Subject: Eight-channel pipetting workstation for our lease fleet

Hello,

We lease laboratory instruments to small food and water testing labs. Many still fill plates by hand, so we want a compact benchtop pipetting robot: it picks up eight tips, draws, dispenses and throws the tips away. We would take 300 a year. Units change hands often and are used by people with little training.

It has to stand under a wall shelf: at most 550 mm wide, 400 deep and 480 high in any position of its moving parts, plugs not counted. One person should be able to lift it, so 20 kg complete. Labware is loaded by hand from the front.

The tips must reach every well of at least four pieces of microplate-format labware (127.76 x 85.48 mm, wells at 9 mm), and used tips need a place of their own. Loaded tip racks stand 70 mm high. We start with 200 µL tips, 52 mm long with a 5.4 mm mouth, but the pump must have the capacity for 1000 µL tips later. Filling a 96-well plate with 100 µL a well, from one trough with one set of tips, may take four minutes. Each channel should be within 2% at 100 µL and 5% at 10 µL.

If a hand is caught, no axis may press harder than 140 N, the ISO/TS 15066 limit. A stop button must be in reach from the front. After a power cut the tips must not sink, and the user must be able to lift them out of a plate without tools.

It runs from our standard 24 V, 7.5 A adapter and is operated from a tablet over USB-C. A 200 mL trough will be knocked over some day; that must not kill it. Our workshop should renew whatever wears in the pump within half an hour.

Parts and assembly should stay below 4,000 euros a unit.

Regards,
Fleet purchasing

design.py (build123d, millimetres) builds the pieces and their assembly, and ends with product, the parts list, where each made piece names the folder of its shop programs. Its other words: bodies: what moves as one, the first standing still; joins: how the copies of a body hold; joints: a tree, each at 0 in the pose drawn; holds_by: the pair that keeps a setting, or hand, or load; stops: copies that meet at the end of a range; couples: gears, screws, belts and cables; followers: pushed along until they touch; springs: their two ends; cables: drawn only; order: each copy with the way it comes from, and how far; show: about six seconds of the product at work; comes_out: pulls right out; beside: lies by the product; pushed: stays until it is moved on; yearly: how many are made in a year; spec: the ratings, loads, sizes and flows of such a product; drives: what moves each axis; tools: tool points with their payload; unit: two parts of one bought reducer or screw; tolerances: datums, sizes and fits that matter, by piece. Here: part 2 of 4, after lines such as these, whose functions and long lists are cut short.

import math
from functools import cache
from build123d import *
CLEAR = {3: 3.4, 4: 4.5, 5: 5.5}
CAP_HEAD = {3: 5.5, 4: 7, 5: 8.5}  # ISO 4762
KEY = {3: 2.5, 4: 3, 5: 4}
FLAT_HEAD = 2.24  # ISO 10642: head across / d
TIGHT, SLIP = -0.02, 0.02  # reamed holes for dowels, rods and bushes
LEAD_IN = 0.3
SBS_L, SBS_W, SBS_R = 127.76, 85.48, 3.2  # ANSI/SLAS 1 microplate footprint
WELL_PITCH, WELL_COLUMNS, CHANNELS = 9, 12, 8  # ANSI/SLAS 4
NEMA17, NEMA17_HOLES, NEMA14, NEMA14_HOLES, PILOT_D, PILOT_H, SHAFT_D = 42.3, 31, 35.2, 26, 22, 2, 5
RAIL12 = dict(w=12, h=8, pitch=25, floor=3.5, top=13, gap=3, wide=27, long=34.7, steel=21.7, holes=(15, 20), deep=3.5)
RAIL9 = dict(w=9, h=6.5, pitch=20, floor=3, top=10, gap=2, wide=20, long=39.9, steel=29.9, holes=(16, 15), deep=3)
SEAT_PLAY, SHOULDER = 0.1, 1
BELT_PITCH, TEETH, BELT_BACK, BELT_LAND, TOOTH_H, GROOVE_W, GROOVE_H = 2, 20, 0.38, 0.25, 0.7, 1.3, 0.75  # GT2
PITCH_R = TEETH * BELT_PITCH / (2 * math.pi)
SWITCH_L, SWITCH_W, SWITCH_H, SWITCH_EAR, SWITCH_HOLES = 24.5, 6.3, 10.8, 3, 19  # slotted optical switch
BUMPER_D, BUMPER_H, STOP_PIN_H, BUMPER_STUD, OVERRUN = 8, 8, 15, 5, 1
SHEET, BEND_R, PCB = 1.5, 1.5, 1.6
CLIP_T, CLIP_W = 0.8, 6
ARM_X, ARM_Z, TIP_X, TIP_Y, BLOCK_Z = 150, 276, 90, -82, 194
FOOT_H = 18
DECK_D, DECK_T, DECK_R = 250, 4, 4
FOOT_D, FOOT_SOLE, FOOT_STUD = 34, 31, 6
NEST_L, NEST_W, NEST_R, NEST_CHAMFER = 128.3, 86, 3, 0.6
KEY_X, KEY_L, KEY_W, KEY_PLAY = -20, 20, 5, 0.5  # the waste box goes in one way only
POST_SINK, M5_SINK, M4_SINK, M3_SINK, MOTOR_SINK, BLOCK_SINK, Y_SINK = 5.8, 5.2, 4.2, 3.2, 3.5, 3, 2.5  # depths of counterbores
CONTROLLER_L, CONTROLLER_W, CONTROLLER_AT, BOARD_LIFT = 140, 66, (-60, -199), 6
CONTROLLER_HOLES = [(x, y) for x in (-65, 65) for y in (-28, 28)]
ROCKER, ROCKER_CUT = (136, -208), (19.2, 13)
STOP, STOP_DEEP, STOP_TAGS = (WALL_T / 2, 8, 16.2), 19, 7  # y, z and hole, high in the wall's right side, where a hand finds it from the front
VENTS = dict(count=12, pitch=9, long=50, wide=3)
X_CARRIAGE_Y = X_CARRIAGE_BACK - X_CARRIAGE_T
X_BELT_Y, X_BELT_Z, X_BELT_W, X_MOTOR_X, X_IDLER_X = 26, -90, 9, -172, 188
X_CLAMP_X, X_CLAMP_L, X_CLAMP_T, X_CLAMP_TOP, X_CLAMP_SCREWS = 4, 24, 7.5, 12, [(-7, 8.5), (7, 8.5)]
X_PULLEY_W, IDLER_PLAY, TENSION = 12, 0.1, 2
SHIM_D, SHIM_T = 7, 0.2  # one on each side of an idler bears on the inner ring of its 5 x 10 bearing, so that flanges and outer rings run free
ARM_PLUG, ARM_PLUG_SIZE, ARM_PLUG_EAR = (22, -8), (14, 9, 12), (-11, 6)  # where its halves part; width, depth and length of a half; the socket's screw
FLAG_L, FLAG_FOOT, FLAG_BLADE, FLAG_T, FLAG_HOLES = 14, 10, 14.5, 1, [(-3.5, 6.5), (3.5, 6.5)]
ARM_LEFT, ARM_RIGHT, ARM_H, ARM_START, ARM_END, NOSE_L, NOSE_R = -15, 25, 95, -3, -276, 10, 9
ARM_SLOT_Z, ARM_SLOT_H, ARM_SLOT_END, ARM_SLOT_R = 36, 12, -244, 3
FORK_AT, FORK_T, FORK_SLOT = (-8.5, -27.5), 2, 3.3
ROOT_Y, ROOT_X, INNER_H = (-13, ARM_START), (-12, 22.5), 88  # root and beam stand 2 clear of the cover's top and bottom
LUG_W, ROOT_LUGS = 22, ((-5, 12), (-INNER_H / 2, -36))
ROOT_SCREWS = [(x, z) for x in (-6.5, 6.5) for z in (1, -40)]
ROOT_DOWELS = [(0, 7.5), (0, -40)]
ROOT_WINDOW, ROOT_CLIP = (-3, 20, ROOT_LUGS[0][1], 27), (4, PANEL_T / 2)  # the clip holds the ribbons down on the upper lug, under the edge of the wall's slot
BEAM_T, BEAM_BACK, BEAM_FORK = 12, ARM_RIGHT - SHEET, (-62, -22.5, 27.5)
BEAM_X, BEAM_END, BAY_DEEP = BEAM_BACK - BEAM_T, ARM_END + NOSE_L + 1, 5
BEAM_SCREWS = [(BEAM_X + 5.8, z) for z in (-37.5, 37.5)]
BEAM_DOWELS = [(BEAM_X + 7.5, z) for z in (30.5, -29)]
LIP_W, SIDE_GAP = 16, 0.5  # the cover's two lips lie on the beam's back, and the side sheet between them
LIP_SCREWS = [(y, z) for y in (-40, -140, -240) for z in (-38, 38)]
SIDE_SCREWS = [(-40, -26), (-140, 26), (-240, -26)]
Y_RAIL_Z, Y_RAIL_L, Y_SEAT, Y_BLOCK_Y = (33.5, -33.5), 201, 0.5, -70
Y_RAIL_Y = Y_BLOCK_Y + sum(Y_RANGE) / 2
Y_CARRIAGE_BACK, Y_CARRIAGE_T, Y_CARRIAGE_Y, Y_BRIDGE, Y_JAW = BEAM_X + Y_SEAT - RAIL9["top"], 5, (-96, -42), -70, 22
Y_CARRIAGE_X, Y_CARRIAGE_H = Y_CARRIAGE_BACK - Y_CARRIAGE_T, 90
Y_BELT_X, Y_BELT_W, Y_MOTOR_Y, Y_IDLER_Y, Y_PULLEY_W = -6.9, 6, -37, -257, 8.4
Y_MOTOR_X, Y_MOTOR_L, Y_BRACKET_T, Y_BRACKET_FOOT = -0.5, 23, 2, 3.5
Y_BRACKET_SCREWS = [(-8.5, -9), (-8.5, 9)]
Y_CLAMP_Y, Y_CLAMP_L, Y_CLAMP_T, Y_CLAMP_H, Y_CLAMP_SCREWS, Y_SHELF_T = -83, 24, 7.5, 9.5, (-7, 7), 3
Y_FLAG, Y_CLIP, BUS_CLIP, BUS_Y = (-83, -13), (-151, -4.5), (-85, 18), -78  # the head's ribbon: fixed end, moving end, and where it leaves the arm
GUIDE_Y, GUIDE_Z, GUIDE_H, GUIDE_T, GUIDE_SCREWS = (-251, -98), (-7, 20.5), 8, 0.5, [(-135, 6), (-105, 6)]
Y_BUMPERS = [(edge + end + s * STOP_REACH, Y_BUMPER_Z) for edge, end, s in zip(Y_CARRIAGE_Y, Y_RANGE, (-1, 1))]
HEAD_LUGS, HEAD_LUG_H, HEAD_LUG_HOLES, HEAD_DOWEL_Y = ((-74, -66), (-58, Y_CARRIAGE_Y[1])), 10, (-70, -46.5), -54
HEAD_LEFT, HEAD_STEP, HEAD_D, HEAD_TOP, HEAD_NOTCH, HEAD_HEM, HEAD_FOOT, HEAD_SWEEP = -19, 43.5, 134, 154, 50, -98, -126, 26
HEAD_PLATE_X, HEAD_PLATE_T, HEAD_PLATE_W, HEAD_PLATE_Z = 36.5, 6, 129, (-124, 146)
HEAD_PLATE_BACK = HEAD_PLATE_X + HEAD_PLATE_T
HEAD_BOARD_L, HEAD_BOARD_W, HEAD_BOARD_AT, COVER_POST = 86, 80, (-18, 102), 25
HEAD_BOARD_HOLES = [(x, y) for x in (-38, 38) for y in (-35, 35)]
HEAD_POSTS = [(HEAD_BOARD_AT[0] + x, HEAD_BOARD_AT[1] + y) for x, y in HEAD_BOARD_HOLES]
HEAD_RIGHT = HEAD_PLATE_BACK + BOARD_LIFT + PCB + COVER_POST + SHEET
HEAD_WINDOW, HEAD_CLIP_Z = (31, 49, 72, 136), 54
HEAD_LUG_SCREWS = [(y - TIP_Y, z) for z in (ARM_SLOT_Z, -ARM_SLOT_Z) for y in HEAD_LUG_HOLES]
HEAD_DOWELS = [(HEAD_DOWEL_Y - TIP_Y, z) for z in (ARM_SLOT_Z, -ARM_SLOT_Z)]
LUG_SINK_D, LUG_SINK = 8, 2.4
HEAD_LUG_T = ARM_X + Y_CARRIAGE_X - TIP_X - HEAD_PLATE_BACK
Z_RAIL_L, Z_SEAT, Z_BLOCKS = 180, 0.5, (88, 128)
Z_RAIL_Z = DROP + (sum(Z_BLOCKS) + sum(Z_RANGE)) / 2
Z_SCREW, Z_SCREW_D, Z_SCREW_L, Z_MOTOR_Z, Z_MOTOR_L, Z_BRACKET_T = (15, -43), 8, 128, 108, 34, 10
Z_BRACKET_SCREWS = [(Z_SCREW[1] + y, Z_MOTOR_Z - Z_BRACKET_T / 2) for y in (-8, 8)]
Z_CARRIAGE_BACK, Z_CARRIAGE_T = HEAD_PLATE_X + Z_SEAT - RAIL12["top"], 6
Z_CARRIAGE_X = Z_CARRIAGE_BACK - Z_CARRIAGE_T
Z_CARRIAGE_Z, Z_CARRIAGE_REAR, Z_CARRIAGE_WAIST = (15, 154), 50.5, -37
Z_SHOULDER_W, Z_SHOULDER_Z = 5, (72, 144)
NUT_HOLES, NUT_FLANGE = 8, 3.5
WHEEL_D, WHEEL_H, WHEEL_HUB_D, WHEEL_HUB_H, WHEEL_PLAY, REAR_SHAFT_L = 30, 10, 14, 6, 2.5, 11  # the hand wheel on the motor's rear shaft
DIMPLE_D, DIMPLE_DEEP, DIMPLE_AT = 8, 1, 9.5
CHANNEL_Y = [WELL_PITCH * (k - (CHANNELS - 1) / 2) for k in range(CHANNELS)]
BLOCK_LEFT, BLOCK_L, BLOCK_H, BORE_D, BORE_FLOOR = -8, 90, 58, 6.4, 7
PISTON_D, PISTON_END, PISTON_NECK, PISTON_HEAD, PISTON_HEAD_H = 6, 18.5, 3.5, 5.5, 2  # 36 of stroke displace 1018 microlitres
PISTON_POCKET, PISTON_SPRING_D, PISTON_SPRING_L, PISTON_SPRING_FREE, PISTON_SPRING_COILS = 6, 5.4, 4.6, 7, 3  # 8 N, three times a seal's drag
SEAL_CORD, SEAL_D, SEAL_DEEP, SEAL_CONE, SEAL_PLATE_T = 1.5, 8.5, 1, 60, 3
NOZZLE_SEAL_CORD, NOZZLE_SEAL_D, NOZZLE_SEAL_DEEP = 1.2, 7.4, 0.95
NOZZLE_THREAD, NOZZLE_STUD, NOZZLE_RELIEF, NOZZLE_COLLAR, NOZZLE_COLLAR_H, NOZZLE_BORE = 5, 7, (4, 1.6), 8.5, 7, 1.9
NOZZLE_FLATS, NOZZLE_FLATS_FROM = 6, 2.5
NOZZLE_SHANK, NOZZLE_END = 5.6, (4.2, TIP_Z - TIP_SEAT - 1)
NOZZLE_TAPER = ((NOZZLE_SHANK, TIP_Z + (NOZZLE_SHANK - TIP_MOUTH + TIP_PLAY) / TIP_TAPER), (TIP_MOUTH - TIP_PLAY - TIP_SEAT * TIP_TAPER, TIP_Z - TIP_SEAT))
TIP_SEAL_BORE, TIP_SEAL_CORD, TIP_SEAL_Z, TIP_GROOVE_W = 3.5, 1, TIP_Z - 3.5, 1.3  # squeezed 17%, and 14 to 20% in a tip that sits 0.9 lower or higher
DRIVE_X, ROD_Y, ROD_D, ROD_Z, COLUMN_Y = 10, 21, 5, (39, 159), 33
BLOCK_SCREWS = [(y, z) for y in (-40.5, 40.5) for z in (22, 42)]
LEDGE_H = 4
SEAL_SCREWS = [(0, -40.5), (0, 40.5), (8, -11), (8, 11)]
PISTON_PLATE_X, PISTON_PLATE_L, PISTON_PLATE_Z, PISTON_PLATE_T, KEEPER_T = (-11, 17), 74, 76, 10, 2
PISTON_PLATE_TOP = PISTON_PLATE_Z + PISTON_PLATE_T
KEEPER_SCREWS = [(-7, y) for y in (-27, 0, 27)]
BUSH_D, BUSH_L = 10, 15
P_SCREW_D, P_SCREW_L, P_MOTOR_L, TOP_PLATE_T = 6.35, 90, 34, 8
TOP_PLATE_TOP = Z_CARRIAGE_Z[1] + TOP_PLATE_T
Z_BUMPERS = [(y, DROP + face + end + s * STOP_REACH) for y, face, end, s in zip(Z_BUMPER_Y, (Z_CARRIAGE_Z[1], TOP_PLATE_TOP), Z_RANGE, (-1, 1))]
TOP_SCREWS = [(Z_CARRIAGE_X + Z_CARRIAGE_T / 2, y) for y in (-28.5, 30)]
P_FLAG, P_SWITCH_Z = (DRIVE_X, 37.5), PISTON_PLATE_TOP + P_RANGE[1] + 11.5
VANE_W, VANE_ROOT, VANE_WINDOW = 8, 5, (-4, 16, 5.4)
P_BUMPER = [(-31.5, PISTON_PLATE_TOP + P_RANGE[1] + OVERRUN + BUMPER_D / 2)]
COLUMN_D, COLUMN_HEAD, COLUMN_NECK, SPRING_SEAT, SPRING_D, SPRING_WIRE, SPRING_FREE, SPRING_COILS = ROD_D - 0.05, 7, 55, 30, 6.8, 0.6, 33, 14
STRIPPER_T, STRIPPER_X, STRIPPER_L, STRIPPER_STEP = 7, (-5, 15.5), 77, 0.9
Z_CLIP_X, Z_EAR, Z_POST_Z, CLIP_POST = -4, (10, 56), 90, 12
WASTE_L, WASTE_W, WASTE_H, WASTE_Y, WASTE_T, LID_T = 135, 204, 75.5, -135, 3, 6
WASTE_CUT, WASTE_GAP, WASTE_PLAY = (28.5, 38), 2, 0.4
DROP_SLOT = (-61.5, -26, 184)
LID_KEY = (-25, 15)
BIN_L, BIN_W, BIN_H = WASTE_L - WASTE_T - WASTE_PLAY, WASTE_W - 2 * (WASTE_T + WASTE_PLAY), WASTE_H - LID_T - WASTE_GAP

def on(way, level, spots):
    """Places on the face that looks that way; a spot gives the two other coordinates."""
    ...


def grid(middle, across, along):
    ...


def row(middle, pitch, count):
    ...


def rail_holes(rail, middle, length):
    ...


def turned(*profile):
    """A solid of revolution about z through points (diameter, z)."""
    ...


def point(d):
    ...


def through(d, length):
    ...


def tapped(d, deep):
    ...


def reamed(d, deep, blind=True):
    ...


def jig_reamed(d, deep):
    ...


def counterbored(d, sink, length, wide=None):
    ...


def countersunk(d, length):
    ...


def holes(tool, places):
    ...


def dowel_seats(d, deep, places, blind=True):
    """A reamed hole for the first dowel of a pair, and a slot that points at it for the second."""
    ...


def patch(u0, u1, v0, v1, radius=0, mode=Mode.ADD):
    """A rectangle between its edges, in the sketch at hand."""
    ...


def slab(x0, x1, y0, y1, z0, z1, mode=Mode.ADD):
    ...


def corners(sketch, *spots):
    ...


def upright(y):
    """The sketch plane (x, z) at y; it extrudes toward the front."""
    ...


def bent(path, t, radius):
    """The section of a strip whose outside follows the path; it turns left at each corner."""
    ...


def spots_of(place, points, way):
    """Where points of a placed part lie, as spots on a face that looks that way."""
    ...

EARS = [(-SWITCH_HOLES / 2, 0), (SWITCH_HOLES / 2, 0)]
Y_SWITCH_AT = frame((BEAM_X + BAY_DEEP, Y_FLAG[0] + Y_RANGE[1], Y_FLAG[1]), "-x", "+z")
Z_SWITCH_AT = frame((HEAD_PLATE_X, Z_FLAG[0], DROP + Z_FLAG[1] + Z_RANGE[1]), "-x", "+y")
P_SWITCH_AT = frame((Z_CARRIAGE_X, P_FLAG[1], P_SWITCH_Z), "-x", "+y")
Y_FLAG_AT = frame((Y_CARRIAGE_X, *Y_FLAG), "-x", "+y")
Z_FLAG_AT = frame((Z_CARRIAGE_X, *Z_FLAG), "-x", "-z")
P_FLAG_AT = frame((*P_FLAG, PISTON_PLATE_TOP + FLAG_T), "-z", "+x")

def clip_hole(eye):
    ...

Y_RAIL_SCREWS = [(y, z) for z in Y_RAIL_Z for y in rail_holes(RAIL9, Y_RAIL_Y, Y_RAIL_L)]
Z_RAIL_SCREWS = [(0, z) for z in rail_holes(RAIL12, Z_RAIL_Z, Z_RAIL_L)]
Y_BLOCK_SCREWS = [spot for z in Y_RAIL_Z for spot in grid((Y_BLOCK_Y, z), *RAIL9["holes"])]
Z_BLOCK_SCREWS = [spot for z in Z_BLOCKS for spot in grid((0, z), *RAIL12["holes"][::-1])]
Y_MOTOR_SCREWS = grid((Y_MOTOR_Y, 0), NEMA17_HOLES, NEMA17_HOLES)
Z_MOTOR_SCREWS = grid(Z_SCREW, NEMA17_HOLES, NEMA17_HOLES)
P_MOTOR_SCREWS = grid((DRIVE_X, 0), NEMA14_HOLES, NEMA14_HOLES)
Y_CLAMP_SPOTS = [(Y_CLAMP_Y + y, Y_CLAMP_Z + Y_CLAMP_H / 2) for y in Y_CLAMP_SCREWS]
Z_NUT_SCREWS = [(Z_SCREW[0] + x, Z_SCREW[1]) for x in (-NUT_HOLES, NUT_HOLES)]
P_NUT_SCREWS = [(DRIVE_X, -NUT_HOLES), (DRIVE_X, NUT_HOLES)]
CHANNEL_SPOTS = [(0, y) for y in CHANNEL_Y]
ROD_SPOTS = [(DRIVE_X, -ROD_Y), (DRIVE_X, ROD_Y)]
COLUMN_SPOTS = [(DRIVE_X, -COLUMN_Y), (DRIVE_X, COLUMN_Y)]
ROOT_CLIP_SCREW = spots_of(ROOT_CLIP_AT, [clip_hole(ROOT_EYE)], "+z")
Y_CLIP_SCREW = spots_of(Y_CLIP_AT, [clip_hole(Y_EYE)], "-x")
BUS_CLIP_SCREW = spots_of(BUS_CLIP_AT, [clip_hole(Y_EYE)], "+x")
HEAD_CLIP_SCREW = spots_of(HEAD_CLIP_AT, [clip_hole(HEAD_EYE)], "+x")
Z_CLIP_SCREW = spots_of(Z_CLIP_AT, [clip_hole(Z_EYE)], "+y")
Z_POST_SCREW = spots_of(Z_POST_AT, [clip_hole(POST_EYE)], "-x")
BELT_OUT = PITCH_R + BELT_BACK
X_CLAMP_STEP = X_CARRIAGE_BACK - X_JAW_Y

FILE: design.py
def belt_grooves(length):
    with Locations(*[(x, 0) for x in row(0, BELT_PITCH, length // BELT_PITCH)]):
        Rectangle(GROOVE_W, 2 * GROOVE_H, mode=Mode.SUBTRACT)


def make_x_belt_clamp():
    """Its grooves take the belt's teeth at y = 0, and its flange is screwed to the carriage's back above the belt."""
    with BuildPart() as clamp:
        with BuildSketch(Plane.XY.offset(-X_BELT_W / 2)):
            patch(-X_CLAMP_L / 2, X_CLAMP_L / 2, 0, X_CLAMP_T)
            belt_grooves(X_CLAMP_L)
        extrude(amount=X_BELT_W)
        slab(-X_CLAMP_L / 2, X_CLAMP_L / 2, X_CLAMP_STEP, X_CLAMP_T, X_BELT_W / 2, X_CLAMP_TOP)
        holes(through(CLEAR[3], X_CLAMP_T), on("+y", X_CLAMP_T, X_CLAMP_SCREWS))
    return clamp.part


def make_arm_root():
    """Closes the arm's rear end."""
    front, back = ROOT_Y
    with BuildPart() as root:
        with BuildSketch(upright(back)):
            patch(*ROOT_X, -INNER_H / 2, INNER_H / 2, 1.5)
            patch(*ROOT_WINDOW, 4.2, Mode.SUBTRACT)
        extrude(amount=back - front)
        with BuildSketch(upright(X_CARRIAGE_Y)):
            for low, high in ROOT_LUGS:
                patch(-LUG_W / 2, LUG_W / 2, low, high, 2.5)
        extrude(amount=X_CARRIAGE_Y - back)
        holes(tapped(4, 9.5), on("+y", X_CARRIAGE_Y, ROOT_SCREWS))
        holes(reamed(3 + TIGHT, 5), on("+y", X_CARRIAGE_Y, ROOT_DOWELS))
        holes(counterbored(5, M5_SINK, back - front), on("+y", back, BEAM_SCREWS))
        holes(reamed(3 + TIGHT, 5), on("-y", front, [FORK_AT]))
        dowel_seats(3, 4.5, on("-y", front, BEAM_DOWELS))
        holes(tapped(3, 5.5), on("-y", front, Y_BRACKET_SCREWS) + on("+z", ROOT_LUGS[0][1], ROOT_CLIP_SCREW))
    return root.part


def make_arm_beam():
    fork, low, high = BEAM_FORK
    switch_y = Y_SWITCH_AT.position.Y
    with BuildPart() as beam:
        with BuildSketch(Plane.YZ.offset(BEAM_X)):
            patch(BEAM_END, ROOT_Y[0], -INNER_H / 2, INNER_H / 2)
            patch(fork, 0, low, high, 4.2, Mode.SUBTRACT)  # the Y motor lies in the fork
        extrude(amount=BEAM_T)
        with BuildSketch(Plane.YZ.offset(BEAM_X)):  # rail seats
            with Locations(*[(Y_RAIL_Y, z) for z in Y_RAIL_Z]):
                SlotCenterToCenter(Y_RAIL_L + 1, RAIL9["w"] + SEAT_PLAY)
        extrude(amount=Y_SEAT, mode=Mode.SUBTRACT)
        with BuildSketch(Plane.YZ.offset(BEAM_X)):  # bay for the home switch
            patch(switch_y - 7, fork + 10, -high, high, 3.2)
        extrude(amount=BAY_DEEP, mode=Mode.SUBTRACT)
        holes(tapped(3, 6), on("-x", BEAM_X + Y_SEAT, Y_RAIL_SCREWS))
        holes(tapped(5, BUMPER_STUD + 1.5), on("-x", BEAM_X, Y_BUMPERS))
        holes(through(3, BEAM_T), on("-x", BEAM_X, spots_of(Y_SWITCH_AT, EARS, "-x") + Y_CLIP_SCREW + GUIDE_SCREWS))
        holes(tapped(3, 6), on("+x", BEAM_BACK, LIP_SCREWS + SIDE_SCREWS))
        holes(tapped(4, 7.5), on("-x", BEAM_X, [(Y_IDLER_Y, 0)]))
        holes(tapped(5, 13), on("+y", ROOT_Y[0], BEAM_SCREWS))
        holes(jig_reamed(3 + TIGHT, 6), on("+y", ROOT_Y[0], BEAM_DOWELS))
    return beam.part


def make_ribbon_guide():
    """The loop of the head's ribbon rolls between its flanges."""
    (front, rear), (low, high) = GUIDE_Y, GUIDE_Z
    with BuildPart() as guide:
        with BuildSketch(upright(rear)):
            add(bent([(BEAM_X - GUIDE_H, low), (BEAM_X, low), (BEAM_X, high), (BEAM_X - GUIDE_H, high)], GUIDE_T, GUIDE_T))
        extrude(amount=rear - front, dir=(0, -1, 0))
        holes(through(CLEAR[3], GUIDE_T), on("+x", BEAM_X, GUIDE_SCREWS + Y_CLIP_SCREW))
    return guide.part


def make_y_motor_bracket():
    """The motor slides in its slots to tighten the belt."""
    half, slide = NEMA17 / 2, 1
    with BuildPart() as bracket:
        with BuildSketch(Plane.YZ.offset(Y_MOTOR_X - Y_BRACKET_T)) as web:
            patch(Y_MOTOR_Y - half, ROOT_Y[0], -half, half)
            fillet(web.vertices().group_by(Axis.X)[0], 4)
            with Locations((Y_MOTOR_Y, 0)):
                SlotCenterToCenter(2 * slide, PILOT_D + 0.2, mode=Mode.SUBTRACT)
            with Locations(*Y_MOTOR_SCREWS):
                SlotCenterToCenter(2 * slide, CLEAR[3], mode=Mode.SUBTRACT)
        extrude(amount=Y_BRACKET_T)
        slab(ROOT_X[0], Y_MOTOR_X - Y_BRACKET_T, ROOT_Y[0] - Y_BRACKET_FOOT, ROOT_Y[0], -13, 13)
        holes(through(CLEAR[3], Y_BRACKET_FOOT), on("+y", ROOT_Y[0], Y_BRACKET_SCREWS))
    return bracket.part


def make_arm_cover():
    """Folded from one sheet, with no seam along its length."""
    top, lip = ARM_H / 2, ARM_H / 2 - LIP_W
    with BuildPart() as cover:
        with BuildSketch(upright(ARM_START)):
            add(bent([(ARM_RIGHT, lip), (ARM_RIGHT, top), (ARM_LEFT, top), (ARM_LEFT, -top), (ARM_RIGHT, -top), (ARM_RIGHT, -lip)], SHEET, BEND_R))
        extrude(amount=ARM_START - ARM_END - NOSE_L, dir=(0, -1, 0))
        with BuildSketch(Plane.YZ.offset(ARM_LEFT)):
            for z in (-ARM_SLOT_Z, ARM_SLOT_Z):  # open to the rear, so that the cover slides off past the head
                patch(ARM_SLOT_END, 2 * ARM_SLOT_R, z - ARM_SLOT_H / 2, z + ARM_SLOT_H / 2, ARM_SLOT_R)
        extrude(amount=SHEET, mode=Mode.SUBTRACT)
        holes(through(3.8, SHEET), on("+x", ARM_RIGHT, LIP_SCREWS))
    return cover.part


def make_cover_fork():
    """Welded inside the strip between the arm's slots."""
    inside = ARM_LEFT + SHEET - FORK_AT[0]
    with BuildPart() as fork:
        with BuildSketch():
            patch(inside, 3.8, -2.5, 4.5)
            patch(inside, -1, 0, 12)
            with Locations((0, -2)):
                SlotCenterToCenter(5, FORK_SLOT, rotation=90, mode=Mode.SUBTRACT)
        extrude(amount=FORK_T)
    return fork.part


def make_arm_side():
    """Closes the arm's right side between the cover's lips."""
    half = ARM_H / 2 - LIP_W - SIDE_GAP
    with BuildPart() as side:
        with BuildSketch(Plane.YZ.offset(BEAM_BACK)):
            patch(BEAM_END, ARM_START, -half, half, 1)
        extrude(amount=SHEET)
        holes(through(3.8, SHEET), on("+x", ARM_RIGHT, SIDE_SCREWS))
    return side.part


def make_arm_nose():
    seam = ARM_END + NOSE_L
    with BuildPart() as nose:
        with BuildSketch(Plane.YZ.offset(ARM_LEFT)) as profile:
            patch(ARM_END, seam, -ARM_H / 2, ARM_H / 2)
            fillet(profile.vertices().group_by(Axis.X)[0], NOSE_R)
        extrude(amount=ARM_RIGHT - ARM_LEFT)
        fillet([e for e in nose.edges().group_by(Axis.X)[0] if e.center().Y < seam - 0.1], BEND_R + SHEET)
        with BuildSketch(upright(seam)):  # hollow
            patch(ARM_LEFT + 3, ARM_RIGHT - 3, 4 - ARM_H / 2, ARM_H / 2 - 4, 4.2)
        extrude(amount=NOSE_L - 4, mode=Mode.SUBTRACT)
    return nose.part


# ================================================================ made pieces: head
def make_y_carriage():
    """Open to the rear, where it passes the Y motor."""
    front, rear = Y_CARRIAGE_Y
    with BuildPart() as carriage:
        with BuildSketch(Plane.YZ.offset(Y_CARRIAGE_X)):
            patch(front, rear, -Y_CARRIAGE_H / 2, Y_CARRIAGE_H / 2, 2)
            patch(Y_BRIDGE, 0, -Y_JAW, Y_JAW, 2.6, Mode.SUBTRACT)
            patch(BUS_CLIP[0] + CLIP_W / 2, Y_BRIDGE + 10, Y_JAW - 7, Y_JAW, 2.6, Mode.SUBTRACT)  # the head's ribbon crosses here
            patch(Y_FLAG[0] - 9.5, Y_FLAG[0] + 9.5, Y_FLAG[1] - 1.5, Y_FLAG[1] + 1.8, 1.6, Mode.SUBTRACT)
        extrude(amount=Y_CARRIAGE_T)
        slab(Y_BELT_X - Y_BELT_W / 2 - 1, Y_CARRIAGE_X, front, Y_BRIDGE, -BELT_OUT - Y_SHELF_T, -BELT_OUT)  # the belt's back lies on this shelf
        with BuildSketch(Plane.YZ.offset(Y_CARRIAGE_X)):
            for z in (ARM_SLOT_Z, -ARM_SLOT_Z):
                for lug in HEAD_LUGS:
                    patch(*lug, z - HEAD_LUG_H / 2, z + HEAD_LUG_H / 2, 2)
        extrude(amount=-HEAD_LUG_T)
        slab(Y_CARRIAGE_BACK, Y_CARRIAGE_BACK + SHOULDER, front + 2, rear - 2, Y_RAIL_Z[0] + RAIL9["wide"] / 2, Y_CARRIAGE_H / 2)  # lies on the upper block and levels the head
        holes(counterbored(3, Y_SINK, Y_CARRIAGE_T), on("-x", Y_CARRIAGE_X, Y_BLOCK_SCREWS))
        holes(tapped(4, 10), on("-x", Y_CARRIAGE_X - HEAD_LUG_T, [(y + TIP_Y, z) for y, z in HEAD_LUG_SCREWS]))
        holes(reamed(3 + TIGHT, 5), on("-x", Y_CARRIAGE_X - HEAD_LUG_T, [(y + TIP_Y, z) for y, z in HEAD_DOWELS]))
        holes(through(3, Y_CARRIAGE_T), on("-x", Y_CARRIAGE_X, spots_of(Y_FLAG_AT, FLAG_HOLES, "-x") + Y_CLAMP_SPOTS + BUS_CLIP_SCREW))
    return carriage.part


def make_y_belt_clamp():
    """Locks the belt's teeth, at y = 0, against the carriage's shelf."""
    with BuildPart() as clamp:
        with BuildSketch():
            patch(-Y_CLAMP_L / 2, Y_CLAMP_L / 2, 0, Y_CLAMP_H)
            belt_grooves(Y_CLAMP_L)
        extrude(amount=Y_CLAMP_T)
        holes(through(CLEAR[3], Y_CLAMP_T), on("+z", Y_CLAMP_T, [(x, Y_CLAMP_H / 2) for x in Y_CLAMP_SCREWS]))
    return clamp.part


def make_head_plate():
    """Carries the Z rail and drive, the head board and the cover."""
    with BuildPart() as plate:
        with BuildSketch(Plane.YZ.offset(HEAD_PLATE_X)):
            patch(-HEAD_PLATE_W / 2, HEAD_PLATE_W / 2, *HEAD_PLATE_Z, 3)
            patch(*HEAD_WINDOW, 6.2, Mode.SUBTRACT)
        extrude(amount=HEAD_PLATE_T)
        with BuildSketch(Plane.YZ.offset(HEAD_PLATE_X)):  # the rail's seat, and a step that squares the motor's bracket
            with Locations((0, Z_RAIL_Z)):
                SlotCenterToCenter(Z_RAIL_L + 1, RAIL12["w"] + SEAT_PLAY, rotation=90)
            patch(-HEAD_PLATE_W, Z_SCREW[1] + NEMA17 / 2 + 7, Z_MOTOR_Z - Z_BRACKET_T, HEAD_TOP, 6.2)
        extrude(amount=Z_SEAT, mode=Mode.SUBTRACT)
        holes(through(3, HEAD_PLATE_T), on("-x", HEAD_PLATE_X, Z_RAIL_SCREWS + HEAD_POSTS + Z_POST_SCREW + HEAD_CLIP_SCREW + spots_of(Z_SWITCH_AT, EARS, "-x")))
        holes(through(5, HEAD_PLATE_T), on("-x", HEAD_PLATE_X, Z_BUMPERS))
        holes(counterbored(4, LUG_SINK, HEAD_PLATE_T, LUG_SINK_D), on("-x", HEAD_PLATE_X, HEAD_LUG_SCREWS))
        dowel_seats(3, HEAD_PLATE_T, on("+x", HEAD_PLATE_BACK, HEAD_DOWELS), False)
        holes(through(CLEAR[4], HEAD_PLATE_T), on("+x", HEAD_PLATE_BACK, Z_BRACKET_SCREWS))
    return plate.part


def make_z_motor_bracket():
    half = HEAD_PLATE_X - Z_SCREW[0]
    with BuildPart() as bracket:
        with BuildSketch(Plane.XY.offset(Z_MOTOR_Z - Z_BRACKET_T)) as plan:
            patch(Z_SCREW[0] - half, HEAD_PLATE_X + Z_SEAT, Z_SCREW[1] - half, Z_SCREW[1] + half)
            fillet(plan.vertices().group_by(Axis.X)[0], 4)
        extrude(amount=Z_BRACKET_T)
        holes(reamed(PILOT_D + 0.1, Z_BRACKET_T, False), on("+z", Z_MOTOR_Z, [Z_SCREW]))
        holes(counterbored(3, MOTOR_SINK, Z_BRACKET_T), on("-z", Z_MOTOR_Z - Z_BRACKET_T, Z_MOTOR_SCREWS))
        holes(tapped(4, 7.5), on("+x", HEAD_PLATE_X + Z_SEAT, Z_BRACKET_SCREWS))
    return bracket.part


def make_z_hand_wheel():
    """Lies flush in the head's top. With the power off, a finger in a dimple winds the pipette up, 2 to a turn."""
    dimple = turned((0, 0), (DIMPLE_D, 0), (DIMPLE_D, -DIMPLE_DEEP), (0, -DIMPLE_DEEP - point(DIMPLE_D)))
    with BuildPart() as wheel:
        add(turned((SHAFT_D + SLIP, 0), (WHEEL_HUB_D - 2 * LEAD_IN, 0), (WHEEL_HUB_D, LEAD_IN), (WHEEL_HUB_D, WHEEL_HUB_H), (WHEEL_D, WHEEL_HUB_H),
                   (WHEEL_D, WHEEL_H - LEAD_IN), (WHEEL_D - 2 * LEAD_IN, WHEEL_H), (SHAFT_D + SLIP, WHEEL_H)))
        holes(dimple, on("+z", WHEEL_H, [(-DIMPLE_AT, 0), (DIMPLE_AT, 0)]))
        holes(through(3, WHEEL_HUB_D / 2), on("+y", WHEEL_HUB_D / 2, [(0, WHEEL_HUB_H / 2)]))
    return wheel.part


def make_head_cover():
    inner = HEAD_LEFT + SHEET + BEND_R
    sweep = ((HEAD_SWEEP - inner) ** 2 + (HEAD_HEM - HEAD_FOOT) ** 2) / (2 * (HEAD_HEM - HEAD_FOOT))
    with BuildPart() as cover:
        with BuildSketch(Plane.XY.offset(HEAD_FOOT)):
            add(bent([(HEAD_RIGHT, HEAD_D / 2), (HEAD_LEFT, HEAD_D / 2), (HEAD_LEFT, -HEAD_D / 2), (HEAD_RIGHT, -HEAD_D / 2)], SHEET, BEND_R))
        extrude(amount=HEAD_TOP - HEAD_FOOT, dir=(0, 0, 1))
        with BuildSketch(Plane.XZ) as front:
            with BuildLine():
                Polyline((HEAD_SWEEP, HEAD_FOOT), (HEAD_STEP, HEAD_FOOT), (HEAD_STEP, HEAD_NOTCH), (HEAD_RIGHT, HEAD_NOTCH), (HEAD_RIGHT, HEAD_TOP),
                         (HEAD_LEFT - 1, HEAD_TOP), (HEAD_LEFT - 1, HEAD_HEM), (inner, HEAD_HEM))
                RadiusArc((inner, HEAD_HEM), (HEAD_SWEEP, HEAD_FOOT), -sweep)
            make_face()
            fillet(corners(front, (HEAD_RIGHT, HEAD_TOP)), SHEET + BEND_R)
            fillet(corners(front, (HEAD_STEP, HEAD_FOOT), (HEAD_STEP, HEAD_NOTCH)), 1)
        extrude(amount=HEAD_D, both=True, mode=Mode.INTERSECT)
    return cover.part


def make_head_cap():
    """Top and upper right side of the head, welded into the cover."""
    left, half = HEAD_LEFT + SHEET, HEAD_D / 2 - SHEET
    with BuildPart() as cap:
        with BuildSketch(Plane.XZ):
            add(bent([(HEAD_RIGHT, HEAD_NOTCH), (HEAD_RIGHT, HEAD_TOP), (left, HEAD_TOP)], SHEET, BEND_R))
        extrude(amount=half, both=True)
        fillet(cap.edges().filter_by(Axis.Z).group_by(Axis.X)[0], BEND_R)
        holes(through(3.8, SHEET), on("+x", HEAD_RIGHT, HEAD_POSTS))
        holes(through(WHEEL_D + 2 * WHEEL_PLAY, SHEET), on("+z", HEAD_TOP, [Z_SCREW]))
        with BuildSketch(Plane.YZ.offset(HEAD_RIGHT)):  # vents over the drivers
            with Locations(*[(y, HEAD_BOARD_AT[1]) for y in row(HEAD_BOARD_AT[0], VENTS["pitch"], 7)]):
                SlotOverall(VENTS["long"], VENTS["wide"], rotation=90)
        extrude(amount=-SHEET, mode=Mode.SUBTRACT)
    return cap.part


# ================================================================ made pieces: pipette
def make_z_carriage():
    """A shoulder squares it on its blocks, and a ledge levels the cylinder block, which comes off downward for new seals."""
    low, high = Z_CARRIAGE_Z
    with BuildPart() as carriage:
        with BuildSketch(Plane.YZ.offset(Z_CARRIAGE_X)):
            patch(-BLOCK_L / 2, Z_CARRIAGE_REAR, low, high)
            patch(-BLOCK_L, Z_CARRIAGE_WAIST, BLOCK_H, 2 * high, 6.2, Mode.SUBTRACT)  # the Z screw passes here
        extrude(amount=Z_CARRIAGE_T)
        slab(Z_CARRIAGE_BACK, Z_CARRIAGE_BACK + SHOULDER, RAIL12["wide"] / 2, RAIL12["wide"] / 2 + Z_SHOULDER_W, *Z_SHOULDER_Z)
        slab(Z_CARRIAGE_X - SHOULDER, Z_CARRIAGE_X, Z_CARRIAGE_WAIST, BLOCK_L / 2, BLOCK_H, BLOCK_H + LEDGE_H)
        holes(counterbored(3, BLOCK_SINK, Z_CARRIAGE_T), on("-x", Z_CARRIAGE_X, Z_BLOCK_SCREWS))
        holes(through(4, Z_CARRIAGE_T), on("-x", Z_CARRIAGE_X, BLOCK_SCREWS))
        holes(through(3, Z_CARRIAGE_T), on("-x", Z_CARRIAGE_X, spots_of(P_SWITCH_AT, EARS, "-x") + spots_of(Z_FLAG_AT, FLAG_HOLES, "-x")))
        holes(through(5, Z_CARRIAGE_T), on("-x", Z_CARRIAGE_X, P_BUMPER))
        holes(tapped(3, 6), on("+z", high, TOP_SCREWS))
    return carriage.part

def make_top_plate():
    """Carries the piston motor, the Z nut and the upper ends of the guide rods."""
    low, right = Z_CARRIAGE_Z[1], DRIVE_X + NEMA14 / 2
    with BuildPart() as plate:
        with BuildSketch(Plane.XY.offset(low)) as plan:
            patch(BLOCK_LEFT, right, Z_SCREW[1] - 12, Z_EAR[1], 2)
            patch(Z_CARRIAGE_BACK + 1, 2 * right, ROD_Y, BLOCK_L, 3.2, Mode.SUBTRACT)  # passes the Z switch and the ribbons
            patch(Z_EAR[0], 2 * right, Z_CARRIAGE_REAR, BLOCK_L, 3.2, Mode.SUBTRACT)
            patch(*VANE_WINDOW[:2], P_FLAG[1] - VANE_WINDOW[2] / 2, P_FLAG[1] + VANE_WINDOW[2] / 2, 2.6, Mode.SUBTRACT)  # for the vane, and the switch's ribbon with its plug
        extrude(amount=TOP_PLATE_T)
        holes(reamed(PILOT_D + 0.1, TOP_PLATE_T, False), on("+z", TOP_PLATE_TOP, [(DRIVE_X, 0)]))
        holes(through(Z_SCREW_D + 1, TOP_PLATE_T), on("+z", TOP_PLATE_TOP, [Z_SCREW]))
        holes(counterbored(3, MOTOR_SINK, TOP_PLATE_T), on("-z", low, P_MOTOR_SCREWS + Z_NUT_SCREWS))
        holes(counterbored(3, M3_SINK, TOP_PLATE_T), on("+z", TOP_PLATE_TOP, TOP_SCREWS))
        holes(reamed(ROD_D + SLIP, ROD_Z[1] - low + 0.3), on("-z", low, ROD_SPOTS))  # blind, so that the rods are captive
        holes(tapped(3, 6), on("+y", Z_EAR[1], Z_CLIP_SCREW))
    return plate.part


def make_cylinder_block():
    """Eight bores at the well pitch, each with a piston seal above and a nozzle below."""
    floor, cone = BORE_FLOOR - BLOCK_H, (SEAL_D - BORE_D) / 2 / math.tan(math.radians(SEAL_CONE / 2))
    bore = turned((0, 0), (SEAL_D, 0), (SEAL_D, -SEAL_DEEP), (BORE_D, -SEAL_DEEP - cone), (BORE_D, floor), (0, floor - point(BORE_D)))
    port = turned((0, 0), (NOZZLE_SEAL_D, 0), (NOZZLE_SEAL_D, -NOZZLE_SEAL_DEEP), (NOZZLE_THREAD, -NOZZLE_SEAL_DEEP), (NOZZLE_THREAD, -BORE_FLOOR), (0, -BORE_FLOOR))
    with BuildPart() as block:
        slab(BLOCK_LEFT, Z_CARRIAGE_X, -BLOCK_L / 2, BLOCK_L / 2, 0, BLOCK_H)
        holes(bore, on("+z", BLOCK_H, CHANNEL_SPOTS))
        holes(port, on("-z", 0, CHANNEL_SPOTS))
        holes(through(COLUMN_HEAD + 0.5, BLOCK_H - SPRING_SEAT), on("+z", BLOCK_H, COLUMN_SPOTS))
        holes(reamed(ROD_D + SLIP, SPRING_SEAT, False), on("-z", 0, COLUMN_SPOTS))
        holes(reamed(ROD_D + TIGHT, BLOCK_H - ROD_Z[0]), on("+z", BLOCK_H, ROD_SPOTS))
        holes(tapped(3, 6), on("+z", BLOCK_H, SEAL_SCREWS))
        holes(through(CLEAR[4], Z_CARRIAGE_X - BLOCK_LEFT), on("+x", Z_CARRIAGE_X, BLOCK_SCREWS))
    return block.part


def make_seal_plate():
    """Keeps the eight piston seals in their seats."""
    with BuildPart() as plate:
        with BuildSketch():
            patch(BLOCK_LEFT, 5.8, -BLOCK_L / 2, BLOCK_L / 2, 1)
            patch(0, 12.5, -16, 16, 2)
        extrude(amount=SEAL_PLATE_T)
        holes(through(PISTON_D + 0.6, SEAL_PLATE_T), on("-z", 0, CHANNEL_SPOTS))
        holes(through(CLEAR[3], SEAL_PLATE_T), on("-z", 0, SEAL_SCREWS))
    return plate.part


def make_piston_plate():
    with BuildPart() as plate:
        with BuildSketch(Plane.XY.offset(PISTON_PLATE_Z)):
            patch(*PISTON_PLATE_X, -PISTON_PLATE_L / 2, PISTON_PLATE_L / 2, 2)
        extrude(amount=PISTON_PLATE_T)
        holes(through(PISTON_POCKET, PISTON_HEAD_H + PISTON_SPRING_L), on("-z", PISTON_PLATE_Z, CHANNEL_SPOTS))
        holes(through(P_SCREW_D + 0.65, PISTON_PLATE_T), on("-z", PISTON_PLATE_Z, [(DRIVE_X, 0)]))
        holes(counterbored(3, M3_SINK, PISTON_PLATE_T), on("-z", PISTON_PLATE_Z, P_NUT_SCREWS))
        holes(tapped(3, 7), on("-z", PISTON_PLATE_Z, KEEPER_SCREWS))
        holes(reamed(BUSH_D + SLIP, PISTON_PLATE_T, False), on("+z", PISTON_PLATE_TOP, ROD_SPOTS))
        holes(tapped(3, 6), on("+z", PISTON_PLATE_TOP, spots_of(P_FLAG_AT, FLAG_HOLES, "+z")))
    return plate.part


def make_piston_keeper():
    """A comb under the pistons' heads."""
    with BuildPart() as keeper:
        with BuildSketch():
            patch(PISTON_PLATE_X[0], 4, -PISTON_PLATE_L / 2, PISTON_PLATE_L / 2, 1)
            with Locations(*[(5, y) for y in CHANNEL_Y]):
                SlotCenterToCenter(10, PISTON_NECK + 0.7, mode=Mode.SUBTRACT)
        extrude(amount=KEEPER_T)
        holes(through(CLEAR[3], KEEPER_T), on("-z", 0, KEEPER_SCREWS))
    return keeper.part


PISTON_L = PISTON_PLATE_Z + PISTON_HEAD_H - PISTON_END
PISTON_NECK_Z = (PISTON_L - PISTON_HEAD_H - 2.5, PISTON_L - PISTON_HEAD_H)
COLUMN_L = PISTON_PLATE_Z + NOZZLE_COLLAR_H


def make_piston():
    low, high = PISTON_NECK_Z
    with BuildPart() as piston:
        add(turned((0, 0), (PISTON_D - 0.6, 0), (PISTON_D, 0.8), (PISTON_D, low), (PISTON_NECK, low), (PISTON_NECK, high), (PISTON_HEAD, high),
                   (PISTON_HEAD, PISTON_L - LEAD_IN), (PISTON_HEAD - 2 * LEAD_IN, PISTON_L), (0, PISTON_L)))
    return piston.part


def make_nozzle():
    """M5 into the block."""
    relief_d, relief_l = NOZZLE_RELIEF
    with BuildPart() as nozzle:
        add(turned((NOZZLE_BORE, NOZZLE_STUD), (NOZZLE_THREAD - 1, NOZZLE_STUD), (NOZZLE_THREAD, NOZZLE_STUD - 0.5), (NOZZLE_THREAD, relief_l), (relief_d, relief_l), (relief_d, 0),
                   (NOZZLE_COLLAR, 0), (NOZZLE_COLLAR, -NOZZLE_COLLAR_H), (NOZZLE_SHANK, -NOZZLE_COLLAR_H),
                   *NOZZLE_TAPER, NOZZLE_END, (NOZZLE_BORE, NOZZLE_END[1])))
        with BuildSketch(Plane.XY.offset(TIP_SEAL_Z)):
            Circle(NOZZLE_COLLAR)
            Circle(TIP_SEAL_BORE / 2, mode=Mode.SUBTRACT)
        extrude(amount=TIP_GROOVE_W / 2, both=True, mode=Mode.SUBTRACT)
        with BuildSketch(Plane.XY.offset(-NOZZLE_COLLAR_H)):  # hexagon for a socket, which fits between the neighbours
            Circle(NOZZLE_COLLAR)
            RegularPolygon(NOZZLE_FLATS / 2, 6, major_radius=False, mode=Mode.SUBTRACT)
        extrude(amount=NOZZLE_COLLAR_H - NOZZLE_FLATS_FROM, mode=Mode.SUBTRACT)
    return nozzle.part


def make_ejector_column():
    """The piston plate pushes its head down against the spring."""
    neck = COLUMN_NECK + NOZZLE_COLLAR_H
    with BuildPart() as column:
        add(turned((0, 0), (COLUMN_D - 2 * LEAD_IN, 0), (COLUMN_D, LEAD_IN), (COLUMN_D, neck), (COLUMN_HEAD, neck), (COLUMN_HEAD, COLUMN_L - LEAD_IN),
                   (COLUMN_HEAD - 2 * LEAD_IN, COLUMN_L), (0, COLUMN_L)))
        holes(tapped(3, 6), on("-z", 0, [(0, 0)]))
    return column.part


def coil(d, length):
    with BuildPart() as spring:
        with BuildSketch():
            Circle(d / 2)
            Circle(d / 2 - SPRING_WIRE, mode=Mode.SUBTRACT)
        extrude(amount=length)
    return spring.part


def make_ejector_spring():
    return coil(SPRING_D, COLUMN_NECK - SPRING_SEAT)


def make_piston_spring():
    return coil(PISTON_SPRING_D, PISTON_SPRING_L)


def make_stripper():
    """Pushes the tips off the nozzles, the outer four first, so that not all break loose at once."""
    with BuildPart() as stripper:
        with BuildSketch():
            patch(*STRIPPER_X, -STRIPPER_L / 2, STRIPPER_L / 2, 3)
        extrude(amount=STRIPPER_T)
        slab(*STRIPPER_X, -2 * WELL_PITCH, 2 * WELL_PITCH, 0, STRIPPER_STEP, Mode.SUBTRACT)
        holes(through(NOZZLE_SHANK + 0.5, STRIPPER_T), on("-z", 0, CHANNEL_SPOTS))
        holes(countersunk(3, STRIPPER_T), on("-z", 0, COLUMN_SPOTS))
    return stripper.part


# ================================================================ made pieces: boards and waste box
def board(length, width, spots):
    with BuildPart() as bare:
        with BuildSketch():
            RectangleRounded(length, width, 2)
        extrude(amount=PCB)
        holes(through(3.2, PCB), on("+z", PCB, spots))
    return bare.part


def make_controller():
    """Stop relay, fuses, step-down converter, microcontroller with USB, RS-485 and the X and Y drivers."""
    return board(CONTROLLER_L, CONTROLLER_W, CONTROLLER_HOLES)


def make_head_board():
    """Step-down converter, microcontroller, RS-485 and the Z and P drivers."""
    return board(HEAD_BOARD_L, HEAD_BOARD_W, HEAD_BOARD_HOLES)


def plain_plate(length, width, t, radius=0):
    with BuildPart() as plate:
        with BuildSketch():
            patch(-length / 2, length / 2, -width / 2, width / 2, radius)
        extrude(amount=t)
    return plate.part


def make_bin_floor():
    return plain_plate(BIN_L - 2 * WASTE_T, BIN_W - 2 * WASTE_T, WASTE_T)


def make_bin_side():
    return plain_plate(BIN_W, BIN_H, WASTE_T)


def make_bin_end():
    return plain_plate(BIN_L - 2 * WASTE_T, BIN_H, WASTE_T)


def make_bin_foot():
    """Sits in a nest like a microplate, with a key to the rear."""
    with BuildPart() as foot:
        with BuildSketch():
            RectangleRounded(SBS_L, SBS_W, SBS_R)
            with Locations((KEY_X, SBS_W / 2)):
                RectangleRounded(KEY_L, 2 * KEY_W, NEST_R)
        extrude(amount=DECK_T)
    return foot.part


def make_lid_top():
    with BuildPart() as top:
        with BuildSketch():
            Rectangle(WASTE_L, WASTE_W - 2 * WASTE_T)
            patch(*DROP_SLOT[:2], -DROP_SLOT[2] / 2, DROP_SLOT[2] / 2, 6, Mode.SUBTRACT)
        extrude(amount=LID_T)
    return top.part


def cheek_outline():
    left, (step, knee) = -WASTE_L / 2, WASTE_CUT
    with BuildSketch() as face:
        Polygon((left + step, 0), (-left, 0), (-left, WASTE_H), (left, WASTE_H), (left, WASTE_H - LID_T), (left + step, knee), align=None)
        fillet(corners(face, (left + step, knee)), 4)
    return face.sketch


def make_lid_cheek():
    with BuildPart() as cheek:
        extrude(cheek_outline(), amount=WASTE_T)
    return cheek.part


def make_lid_rear_cheek():
    """Its key drops into the deck, which locates the lid and lets it sit one way only."""
    with BuildPart() as cheek:
        with BuildSketch():
            add(cheek_outline())
            patch(*LID_KEY, KEY_PLAY - DECK_T, DECK_T, 1.5)
        extrude(amount=WASTE_T)
    return cheek.part


def make_lid_back():
    return plain_plate(WASTE_W - 2 * WASTE_T, WASTE_H - LID_T, WASTE_T)


# ================================================================ bought pieces, drawn by their outsides
@cache
def make_screw(standard, d, length):
    shank = [(0, -length), (d - 0.7, -length), (d, 0.35 - length)]
    head = {"ISO4762": [(d, 0), (CAP_HEAD[d], 0), (CAP_HEAD[d], 0.9 * d), (CAP_HEAD[d] - 0.2 * d, d), (0, d)],
            "ISO7380": [(d, 0), (1.9 * d, 0), (1.9 * d, 0.1 * d), (1.6 * d, 0.33 * d), (0.95 * d, 0.55 * d), (0, 0.55 * d)],
            "ISO10642": [(d, (d - FLAT_HEAD * d) / 2), (FLAT_HEAD * d, 0), (0, 0)]}[standard]
    key = KEY[d] if standard == "ISO4762" else KEY[d] - 0.5
    with BuildPart() as screw:
        add(turned(*shank, *head))
        with BuildSketch(Plane.XY.offset(head[-1][1])):
            RegularPolygon(key / 2, 6, major_radius=False)
        extrude(amount=-0.4 * d, mode=Mode.SUBTRACT)
    return screw.part


def make_pin(d, length):
    with BuildPart() as pin:
        Cylinder(d / 2, length, align=(Align.CENTER, Align.CENTER, Align.MIN))
        chamfer(pin.edges().filter_by(GeomType.CIRCLE), LEAD_IN)
    return pin.part


def make_ring(bore, outside, length):
    with BuildPart() as ring:
        add(turned((bore, 0), (outside - 2 * LEAD_IN, 0), (outside, LEAD_IN), (outside, length - LEAD_IN), (outside - 2 * LEAD_IN, length), (bore, length)))
    return ring.part


def make_nut(d):
    """ISO 4032"""
    with BuildPart() as nut:
        with BuildSketch():
            RegularPolygon(CAP_HEAD[d] / 2, 6, major_radius=False)
            Circle(d / 2, mode=Mode.SUBTRACT)
        extrude(amount=0.8 * d)
    return nut.part


def make_o_ring(bore, cord):
    with BuildPart() as ring:
        Torus((bore + cord) / 2, cord / 2)
    return ring.part


def make_standoff(d, length):
    with BuildPart() as standoff:
        with BuildSketch():
            RegularPolygon(CAP_HEAD[d] / 2, 6, major_radius=False)
        extrude(amount=length)
        add(through(d, 6))
        holes(through(d, min(length - 1, 7)), [Pos(0, 0, length)])
    return standoff.part


def make_foot():
    with BuildPart() as foot:
        add(turned((0, -FOOT_H), (FOOT_SOLE, -FOOT_H), (FOOT_D, 0), (5, 0), (5, FOOT_STUD), (0, FOOT_STUD)))
        fillet(foot.edges().filter_by(GeomType.CIRCLE).sort_by(Axis.Z)[0], 1.5)
    return foot.part


def make_bumper(d, high):
    with BuildPart() as bumper:
        add(turned((0, -BUMPER_STUD), (d, -BUMPER_STUD), (d, 0), (BUMPER_D, 0), (BUMPER_D, high - 0.5), (BUMPER_D - 1, high), (0, high)))
    return bumper.part


def rail_section(rail, play):
    w, h = rail["w"] / 2 + play, rail["h"]
    with BuildSketch() as section:
        Polygon((0, -play), (w, -play), (w, 0.45 * h), (w - 0.9, 0.58 * h), (w - 0.9, 0.68 * h), (w, 0.8 * h), (w, h + play), (0, h + play), align=None)
        mirror(about=Plane.YZ)
    return section.sketch


def make_rail(rail, length):
    with BuildPart() as bar:
        with BuildSketch(Plane.YZ):
            add(rail_section(rail, 0))
        extrude(amount=length / 2, both=True)
        holes(counterbored(3, rail["h"] - rail["floor"], rail["h"]), on("+z", rail["h"], [(x, 0) for x in rail_holes(rail, 0, length)]))
    return bar.part


def make_rail_block(rail):
    with BuildPart() as block:
        slab(-rail["steel"] / 2, rail["steel"] / 2, -rail["wide"] / 2, rail["wide"] / 2, rail["gap"], rail["top"])
        slab(-rail["long"] / 2, rail["long"] / 2, 0.4 - rail["wide"] / 2, rail["wide"] / 2 - 0.4, rail["gap"], rail["top"] - 0.5)  # end caps
        with BuildSketch(Plane.YZ):
            add(rail_section(rail, 0.05))
        extrude(amount=rail["long"], both=True, mode=Mode.SUBTRACT)
        holes(through(3, rail["deep"]), on("+z", rail["top"], grid((0, 0), *rail["holes"])))
    return block.part


def motor_ends(length):
    return (8, 9) if length > 30 else (7, 7)


def motor_slice(side, top, long):
    with BuildSketch(Plane.XY.offset(top)) as square:
        Rectangle(side, side)
        chamfer(square.vertices(), round(side / 10, 1))
    extrude(square.sketch, amount=-long)


def make_motor_caps(side, pitch, length, shaft, rear_shaft=False):
    front, rear = motor_ends(length)
    with BuildPart() as caps:
        motor_slice(side, 0, front)
        motor_slice(side, rear - length, rear)
        Cylinder(PILOT_D / 2, PILOT_H, align=(Align.CENTER, Align.CENTER, Align.MIN))
        holes(through(shaft + 0.1, PILOT_H + front - 1), [Pos(0, 0, PILOT_H)])
        holes(through(3, 4.5), on("+z", 0, grid((0, 0), pitch, pitch)))
        holes(through(5.6, 1.2), on("-z", -length, grid((0, 0), pitch, pitch)))
        if rear_shaft:
            holes(through(SHAFT_D + 0.1, length), [Pos()])
    return caps.part


def make_motor_stator(side, length, rear_shaft=False):
    front, rear = motor_ends(length)
    with BuildPart() as stator:
        motor_slice(side, -front, length - front - rear)
        if rear_shaft:
            holes(through(SHAFT_D + 1, length), [Pos()])
    return stator.part


def make_motor_shaft(d, length, motor, flat=False):
    """A D shaft, or a lead screw at its major diameter."""
    with BuildPart() as shaft:
        low = 1.1 - motor_ends(motor)[0]
        add(turned((0, low), (d, low), (d, length - 0.4), (d - 0.8, length), (0, length)))
        if flat:
            slab(-d, d, d / 2 - 0.5, d, PILOT_H, length, Mode.SUBTRACT)
    return shaft.part


def make_z_lead_screw():
    """Runs on through the motor, and ends in a D shaft for the hand wheel."""
    end = -Z_MOTOR_L - REAR_SHAFT_L
    with BuildPart() as shaft:
        add(make_motor_shaft(Z_SCREW_D, Z_SCREW_L, Z_MOTOR_L))
        add(turned((0, 0), (SHAFT_D, 0), (SHAFT_D, end + LEAD_IN), (SHAFT_D - 2 * LEAD_IN, end), (0, end)))
        slab(-SHAFT_D, SHAFT_D, -SHAFT_D, 0.5 - SHAFT_D / 2, end, -Z_MOTOR_L - 1, Mode.SUBTRACT)
    return shaft.part


def make_lead_nut(screw, long, wide, high):
    """Anti-backlash nut with a flange of two flats; the flange lies on z = 0."""
    with BuildPart() as nut:
        with BuildSketch():
            Circle(long / 2)
            Rectangle(long, wide, mode=Mode.INTERSECT)
        extrude(amount=NUT_FLANGE)
        Cylinder(screw / 2 + 2, high, align=(Align.CENTER, Align.CENTER, Align.MIN))
        holes(through(screw + 0.1, high), [Pos(0, 0, high)])
        holes(through(3, NUT_FLANGE), on("+z", NUT_FLANGE, [(-NUT_HOLES, 0), (NUT_HOLES, 0)]))
    return nut.part


def make_pulley(width, flange_t, hub=0, idler=False):
    """GT2, 20 teeth, about the belt's middle; the driving ones have a set screw or a D bore."""
    with BuildPart() as pulley:
        with BuildSketch():
            Circle(PITCH_R - BELT_LAND)
            with PolarLocations(PITCH_R - BELT_LAND - 0.1, TEETH, start_angle=180 / TEETH):
                Circle(0.68, mode=Mode.SUBTRACT)
        extrude(amount=width / 2 - flange_t, both=True)
        cheek = width / 2 - flange_t
        add(turned((0, cheek), (16, cheek), (16, width / 2), (0, width / 2)))
        add(turned((0, -cheek), (16, -cheek), (16, -width / 2 - hub), (0, -width / 2 - hub)))
        with BuildSketch():
            Circle(SHAFT_D / 2 + (0.03 if idler else 0))
            if not hub and not idler:
                patch(-SHAFT_D, SHAFT_D, SHAFT_D / 2 - 0.5, SHAFT_D, 0, Mode.SUBTRACT)
        extrude(amount=width + hub, both=True, mode=Mode.SUBTRACT)
        if hub:
            holes(through(3, 8), on("+y", 8, [(0, -(width + hub) / 2)]))
    return pulley.part


def make_set_screw():
    with BuildPart() as screw:
        add(turned((0, 0), (3, 0), (3, -4.5), (2, -5), (0, -5)))
        with BuildSketch():
            RegularPolygon(0.75, 6, major_radius=False)
        extrude(amount=-2, mode=Mode.SUBTRACT)
    return screw.part


def make_idler_shim():
    with BuildPart() as shim:
        with BuildSketch():
            Circle(SHIM_D / 2)
            Circle(SHAFT_D / 2 + 0.03, mode=Mode.SUBTRACT)
        extrude(amount=SHIM_T)
    return shim.part


def make_idler_pin(width):
    shoulder = width + 2 * SHIM_T + IDLER_PLAY
    with BuildPart() as pin:
        add(turned((0, -6), (4, -6), (4, 0), (SHAFT_D, 0), (SHAFT_D, shoulder), (9, shoulder), (9, shoulder + 1.2), (0, shoulder + 1.2)))
        with BuildSketch(Plane.XY.offset(shoulder + 1.2)):
            RegularPolygon(1.25, 6, major_radius=False)
        extrude(amount=-2, mode=Mode.SUBTRACT)
    return pin.part


def on_belt(span, s, out):
    """The point s along the loop from the top of the driving pulley, out from the pitch line."""
    r, half = PITCH_R + out, span + TEETH * BELT_PITCH / 2
    flip, s = (1, s) if s < half else (-1, s - half)
    turn = max(s - span, 0) / PITCH_R
    return span / 2 + flip * (min(s, span) - span / 2 + r * math.sin(turn)), flip * r * math.cos(turn)


def make_belt(span, width):
    flanks = [(-0.62, -BELT_LAND), (-0.25, -BELT_LAND - TOOTH_H), (0.25, -BELT_LAND - TOOTH_H), (0.62, -BELT_LAND)]
    teeth = [on_belt(span, (k + 0.5) * BELT_PITCH + u, out) for k in range(span + TEETH) for u, out in flanks]
    with BuildSketch() as back:
        with Locations((span / 2, 0)):
            SlotCenterToCenter(span, 2 * BELT_OUT)
    with BuildPart() as belt:
        extrude(Face(back.wire(), [Wire.make_polygon(teeth)]), amount=width / 2, both=True)
    return belt.part


def make_home_switch():
    with BuildPart() as switch:
        with BuildSketch():
            SlotOverall(SWITCH_L, SWITCH_W)
        extrude(amount=SWITCH_EAR)
        slab(-6, 6, -SWITCH_W / 2, SWITCH_W / 2, 0, SWITCH_H)
        slab(-1.55, 1.55, -SWITCH_W, SWITCH_W, SWITCH_EAR + 0.2, SWITCH_H, Mode.SUBTRACT)
        holes(through(3.3, SWITCH_EAR), on("+z", SWITCH_EAR, EARS))
    return switch.part


def make_clip(eye):
    """Folds round a cable and is drawn shut by its screw. It lies on z = 0; the cable runs along x."""
    wide, high = eye
    with BuildPart() as clip:
        with BuildSketch(Plane.YZ):
            patch(0, clip_hole(eye)[1] + 3.3, 0, 2 * CLIP_T)
            patch(-wide / 2 - CLIP_T, wide / 2 + CLIP_T, 0, high + 2 * CLIP_T, CLIP_T)
            patch(-wide / 2, wide / 2, CLIP_T, high + CLIP_T, 0, Mode.SUBTRACT)
        extrude(amount=CLIP_W / 2, both=True)
        holes(through(3.2, 2 * CLIP_T), on("+z", 2 * CLIP_T, [clip_hole(eye)]))
    return clip.part


def make_arm_socket():
    """Lies on z = 0, with its mouth on y = 0 and an ear for its screw."""
    wide, deep, long = ARM_PLUG_SIZE
    with BuildPart() as socket:
        slab(-wide / 2, wide / 2, 0, long, 0, deep)
        slab(0, ARM_PLUG_EAR[0] - 3.5, ARM_PLUG_EAR[1] - 3.5, ARM_PLUG_EAR[1] + 3.5, 0, 2 * CLIP_T)
        slab(1 - wide / 2, wide / 2 - 1, 0, long / 2, 1, deep - 1, Mode.SUBTRACT)
        holes(through(3.2, 2 * CLIP_T), on("+z", 2 * CLIP_T, [ARM_PLUG_EAR]))
    return socket.part


def make_arm_plug():
    wide, deep, long = ARM_PLUG_SIZE
    with BuildPart() as plug:
        slab(-wide / 2, wide / 2, -long * 2 / 3, 0, 1, deep - 1)
        slab(1 - wide / 2, wide / 2 - 1, 0, long / 2, 1, deep - 1)
    return plug.part


def make_socket(d, front, back, pins, pin_d=1.2):
    """Round panel part. Its flange bears on the panel's inside at z = 0; its tags point to -z."""
    with BuildPart() as socket:
        add(turned((0, -back), (d, -back), (d, -2), (d + 3, -2), (d + 3, 0), (d, 0), (d, front), (d - 2.6, front), (d - 2.6, 1), (0, 1)))
        with Locations((0, 0, (front - back - 6) / 2)):
            with PolarLocations(d * 0.23, pins):
                Cylinder(pin_d / 2, front + back + 2)
    return socket.part


def make_usb_socket():
    with BuildPart() as socket:
        add(turned((0, -14), (12, -14), (12, -2), (15, -2), (15, 0), (12, 0), (12, 6), (0, 6)))
        with BuildSketch(Plane.XY.offset(6)):
            SlotOverall(8.4, 2.6)  # USB Type-C receptacle
            Rectangle(6.6, 0.7, mode=Mode.SUBTRACT)
        extrude(amount=-6, mode=Mode.SUBTRACT)
    return socket.part


def make_fuse_holder():
    with BuildPart() as holder:
        add(turned((0, -20), (11, -20), (11, -2), (15, -2), (15, 0), (12, 0), (12, 6), (10.5, 6), (10.5, 11), (0, 11)))
        slab(-4, 4, -0.6, 0.6, 9.5, 11, Mode.SUBTRACT)
        for y in (-3, 3):
            slab(-2.4, 2.4, y - 0.25, y + 0.25, -26, -20)
    return holder.part


def make_panel_nut(d):
    with BuildPart() as nut:
        with BuildSketch():
            RegularPolygon(d / 2 + 1, 6, major_radius=False)
            Circle(d / 2, mode=Mode.SUBTRACT)
        extrude(amount=2.5)
    return nut.part


def make_stop_body():
    """Its collar seats on the panel's outside at z = 0."""
    with BuildPart() as body:
        add(turned((0, 5 - STOP_DEEP), (15.5, 5 - STOP_DEEP), (15.5, -9), (16, -9), (16, 0), (20, 0), (20, 5), (10, 5), (10, 13), (0, 13)))
        for x, y in grid((0, 0), STOP_TAGS, STOP_TAGS):
            slab(x - 1.4, x + 1.4, y - 0.25, y + 0.25, -STOP_DEEP, 5 - STOP_DEEP)
    return body.part


def make_stop_head():
    with BuildPart() as head:
        add(turned((0, 13), (30, 13), (30, 27), (0, 27)))
        fillet(head.edges().filter_by(GeomType.CIRCLE).sort_by(Axis.Z)[-1], 7)
    return head.part


def make_rocker():
    long, wide = ROCKER_CUT
    with BuildPart() as switch:
        slab(-10.5, 10.5, -7.5, 7.5, 0, 2)
        slab(0.1 - long / 2, long / 2 - 0.1, 0.1 - wide / 2, wide / 2 - 0.1, -12.5, 0)
        with BuildSketch(Plane.XZ):
            Polygon((-7, 2), (7, 2), (7, 5), (0, 3), (-7, 2.6), align=None)
            Polygon((long / 2 + 0.4, -SHEET), (-long / 2 - 0.4, -SHEET), (1 - long / 2, -7), (long / 2 - 1, -7), align=None)  # snap wings
        extrude(amount=5, both=True)
        for x in (0, 7):
            slab(x - 0.4, x + 0.4, -2.4, 2.4, -20, -12.5)
    return switch.part


# ================================================================ labware and tablet
def wells():
    return GridLocations(WELL_PITCH, WELL_PITCH, WELL_COLUMNS, CHANNELS)
